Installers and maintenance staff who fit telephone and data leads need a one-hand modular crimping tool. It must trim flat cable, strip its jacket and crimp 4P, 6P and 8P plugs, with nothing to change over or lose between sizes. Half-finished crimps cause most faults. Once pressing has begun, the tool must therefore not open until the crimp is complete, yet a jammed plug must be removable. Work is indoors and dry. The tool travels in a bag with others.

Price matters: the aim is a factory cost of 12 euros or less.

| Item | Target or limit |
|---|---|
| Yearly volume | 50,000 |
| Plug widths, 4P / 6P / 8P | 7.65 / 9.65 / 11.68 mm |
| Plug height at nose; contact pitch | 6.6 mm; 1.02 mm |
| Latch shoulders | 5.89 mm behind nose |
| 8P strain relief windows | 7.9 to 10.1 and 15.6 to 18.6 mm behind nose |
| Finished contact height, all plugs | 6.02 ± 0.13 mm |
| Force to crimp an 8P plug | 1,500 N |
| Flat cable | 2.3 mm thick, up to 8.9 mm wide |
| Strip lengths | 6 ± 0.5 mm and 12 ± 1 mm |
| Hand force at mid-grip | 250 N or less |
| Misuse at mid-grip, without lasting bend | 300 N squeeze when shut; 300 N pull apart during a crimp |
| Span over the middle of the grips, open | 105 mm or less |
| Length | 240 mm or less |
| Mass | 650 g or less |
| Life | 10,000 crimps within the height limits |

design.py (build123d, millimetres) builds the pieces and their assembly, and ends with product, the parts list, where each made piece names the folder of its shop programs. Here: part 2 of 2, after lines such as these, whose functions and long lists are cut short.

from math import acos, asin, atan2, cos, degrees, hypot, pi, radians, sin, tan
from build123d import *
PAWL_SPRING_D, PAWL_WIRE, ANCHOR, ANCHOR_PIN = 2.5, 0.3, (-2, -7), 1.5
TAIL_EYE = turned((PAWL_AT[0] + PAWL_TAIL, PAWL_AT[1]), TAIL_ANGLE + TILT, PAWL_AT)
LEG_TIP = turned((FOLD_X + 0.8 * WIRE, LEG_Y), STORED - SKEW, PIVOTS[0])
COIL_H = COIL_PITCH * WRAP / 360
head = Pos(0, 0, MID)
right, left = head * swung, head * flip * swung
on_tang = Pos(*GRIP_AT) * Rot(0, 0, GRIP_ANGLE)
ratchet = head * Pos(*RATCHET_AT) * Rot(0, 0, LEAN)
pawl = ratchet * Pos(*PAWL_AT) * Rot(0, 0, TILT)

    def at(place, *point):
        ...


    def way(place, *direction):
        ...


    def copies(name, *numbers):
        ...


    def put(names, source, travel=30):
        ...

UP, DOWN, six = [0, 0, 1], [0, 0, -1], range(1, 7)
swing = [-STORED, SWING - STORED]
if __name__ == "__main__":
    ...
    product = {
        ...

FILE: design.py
        # The pawl is a toggle: its spring holds it upright past either end of the teeth, and it locks only while it leans in them.
        # On the opening stroke it trails the other way, and the knob turns it as far that way; its joint leans one way only
        "followers": [{"joint": "pawl", "between": ["Pawl-1", "Rack-1"], "toward": -1}],
        "springs": [
            {"copy": "Return spring-1", "from": ["right handle", at(head, *LEG_TIP, -COIL_H / 2)], "to": ["left handle", at(head, -LEG_TIP[0], LEG_TIP[1], COIL_H / 2)]},
            {"copy": "Pawl spring-1", "from": ["housing", at(ratchet, *ANCHOR)], "to": ["pawl", at(ratchet, *TAIL_EYE)]},
        ],
        # The head is built face down in a fixture, and turned over for its rings
        "order": [
            {"put": ["Handle-1"]}, put("Stripping blade-1", UP), put("Blade screw-1", UP), put("Cutting blade-1", DOWN), put("Blade screw-3", DOWN),
            {"group": "left", "steps": [
                {"put": ["Handle-2"]}, put("Stripping blade-2", UP), put("Blade screw-4", UP), put("Anvil-1", DOWN), put("Blade screw-2", DOWN)]},
            put("Return spring-1", [-0.55, 1, 0], 80), put("@left", [-0.55, -1, 0], 70),
            {"group": "die", "steps": [{"put": ["Ram-1"]}, put("Contact punch-1", DOWN), put(copies("Spring pin", 1, 2), DOWN), put("Nest plate-1", UP)]},
            put("@die", [0, 1, 0]),
            put(["Front plate-1", "Latch plate-1"], UP), put("Drive pin-1", DOWN), put("Rear plate-1", DOWN),
            put(["Strip guide-1", *copies("Head washer", *six)], DOWN), put(["Centre pin-1", *copies("Head pin", *six)], DOWN),
            put(copies("Head ring", *six), [0, 1, 0], 8), put("Centre ring-1", [-1, 0, 0], 12),
            put("Outer punch-1", UP), put("Spring pin-3", UP), put("Punch screw-1", UP), put("Plug guide-1", UP), put("Guide screw-1", UP),
            {"group": "ratchet", "steps": [
                {"put": ["Ratchet housing-1"]}, put("Rack-1", way(ratchet, 0, 1), 55), put("Pawl-1", way(ratchet, 1, 0)), put("Release knob-1", UP),
                put("Knob ring-1", way(pawl, -1, 0), 6), put("Anchor pin-1", UP), put("Pawl spring-1", way(ratchet, 1, 1)), put("Eccentric-1", UP)]},
            put("@ratchet", [0, -1, 0], 110), put(copies("Spacer", 1, 2), [-1, -1, 0]), put(copies("End pin", 1, 2), UP),
            put("Grip-1", way(right * on_tang, 0, -1), 115), put("Grip-2", way(left * on_tang, 0, -1), 115),
        ],
        "show": [
            {"move": {"open": swing[0]}, "seconds": 0.6}, {"move": {"open": swing[1]}, "seconds": 1.2}, {"move": {"open": swing[0]}, "seconds": 1.8},
            {"move": {"open": swing[1]}, "seconds": 1}, {"move": {"open": 0}, "seconds": 1.4},
        ],
        "spec": {
            "size": [68, 210, None], "grams": 510,
            "work": [{"drive": "open", "by": "hand", "out": "ram", "travel": 4.5, "newtons": 1500}],
            "loads": [{"joint": "open", "newtons": 300}],
        },
        "stands": False,
    }
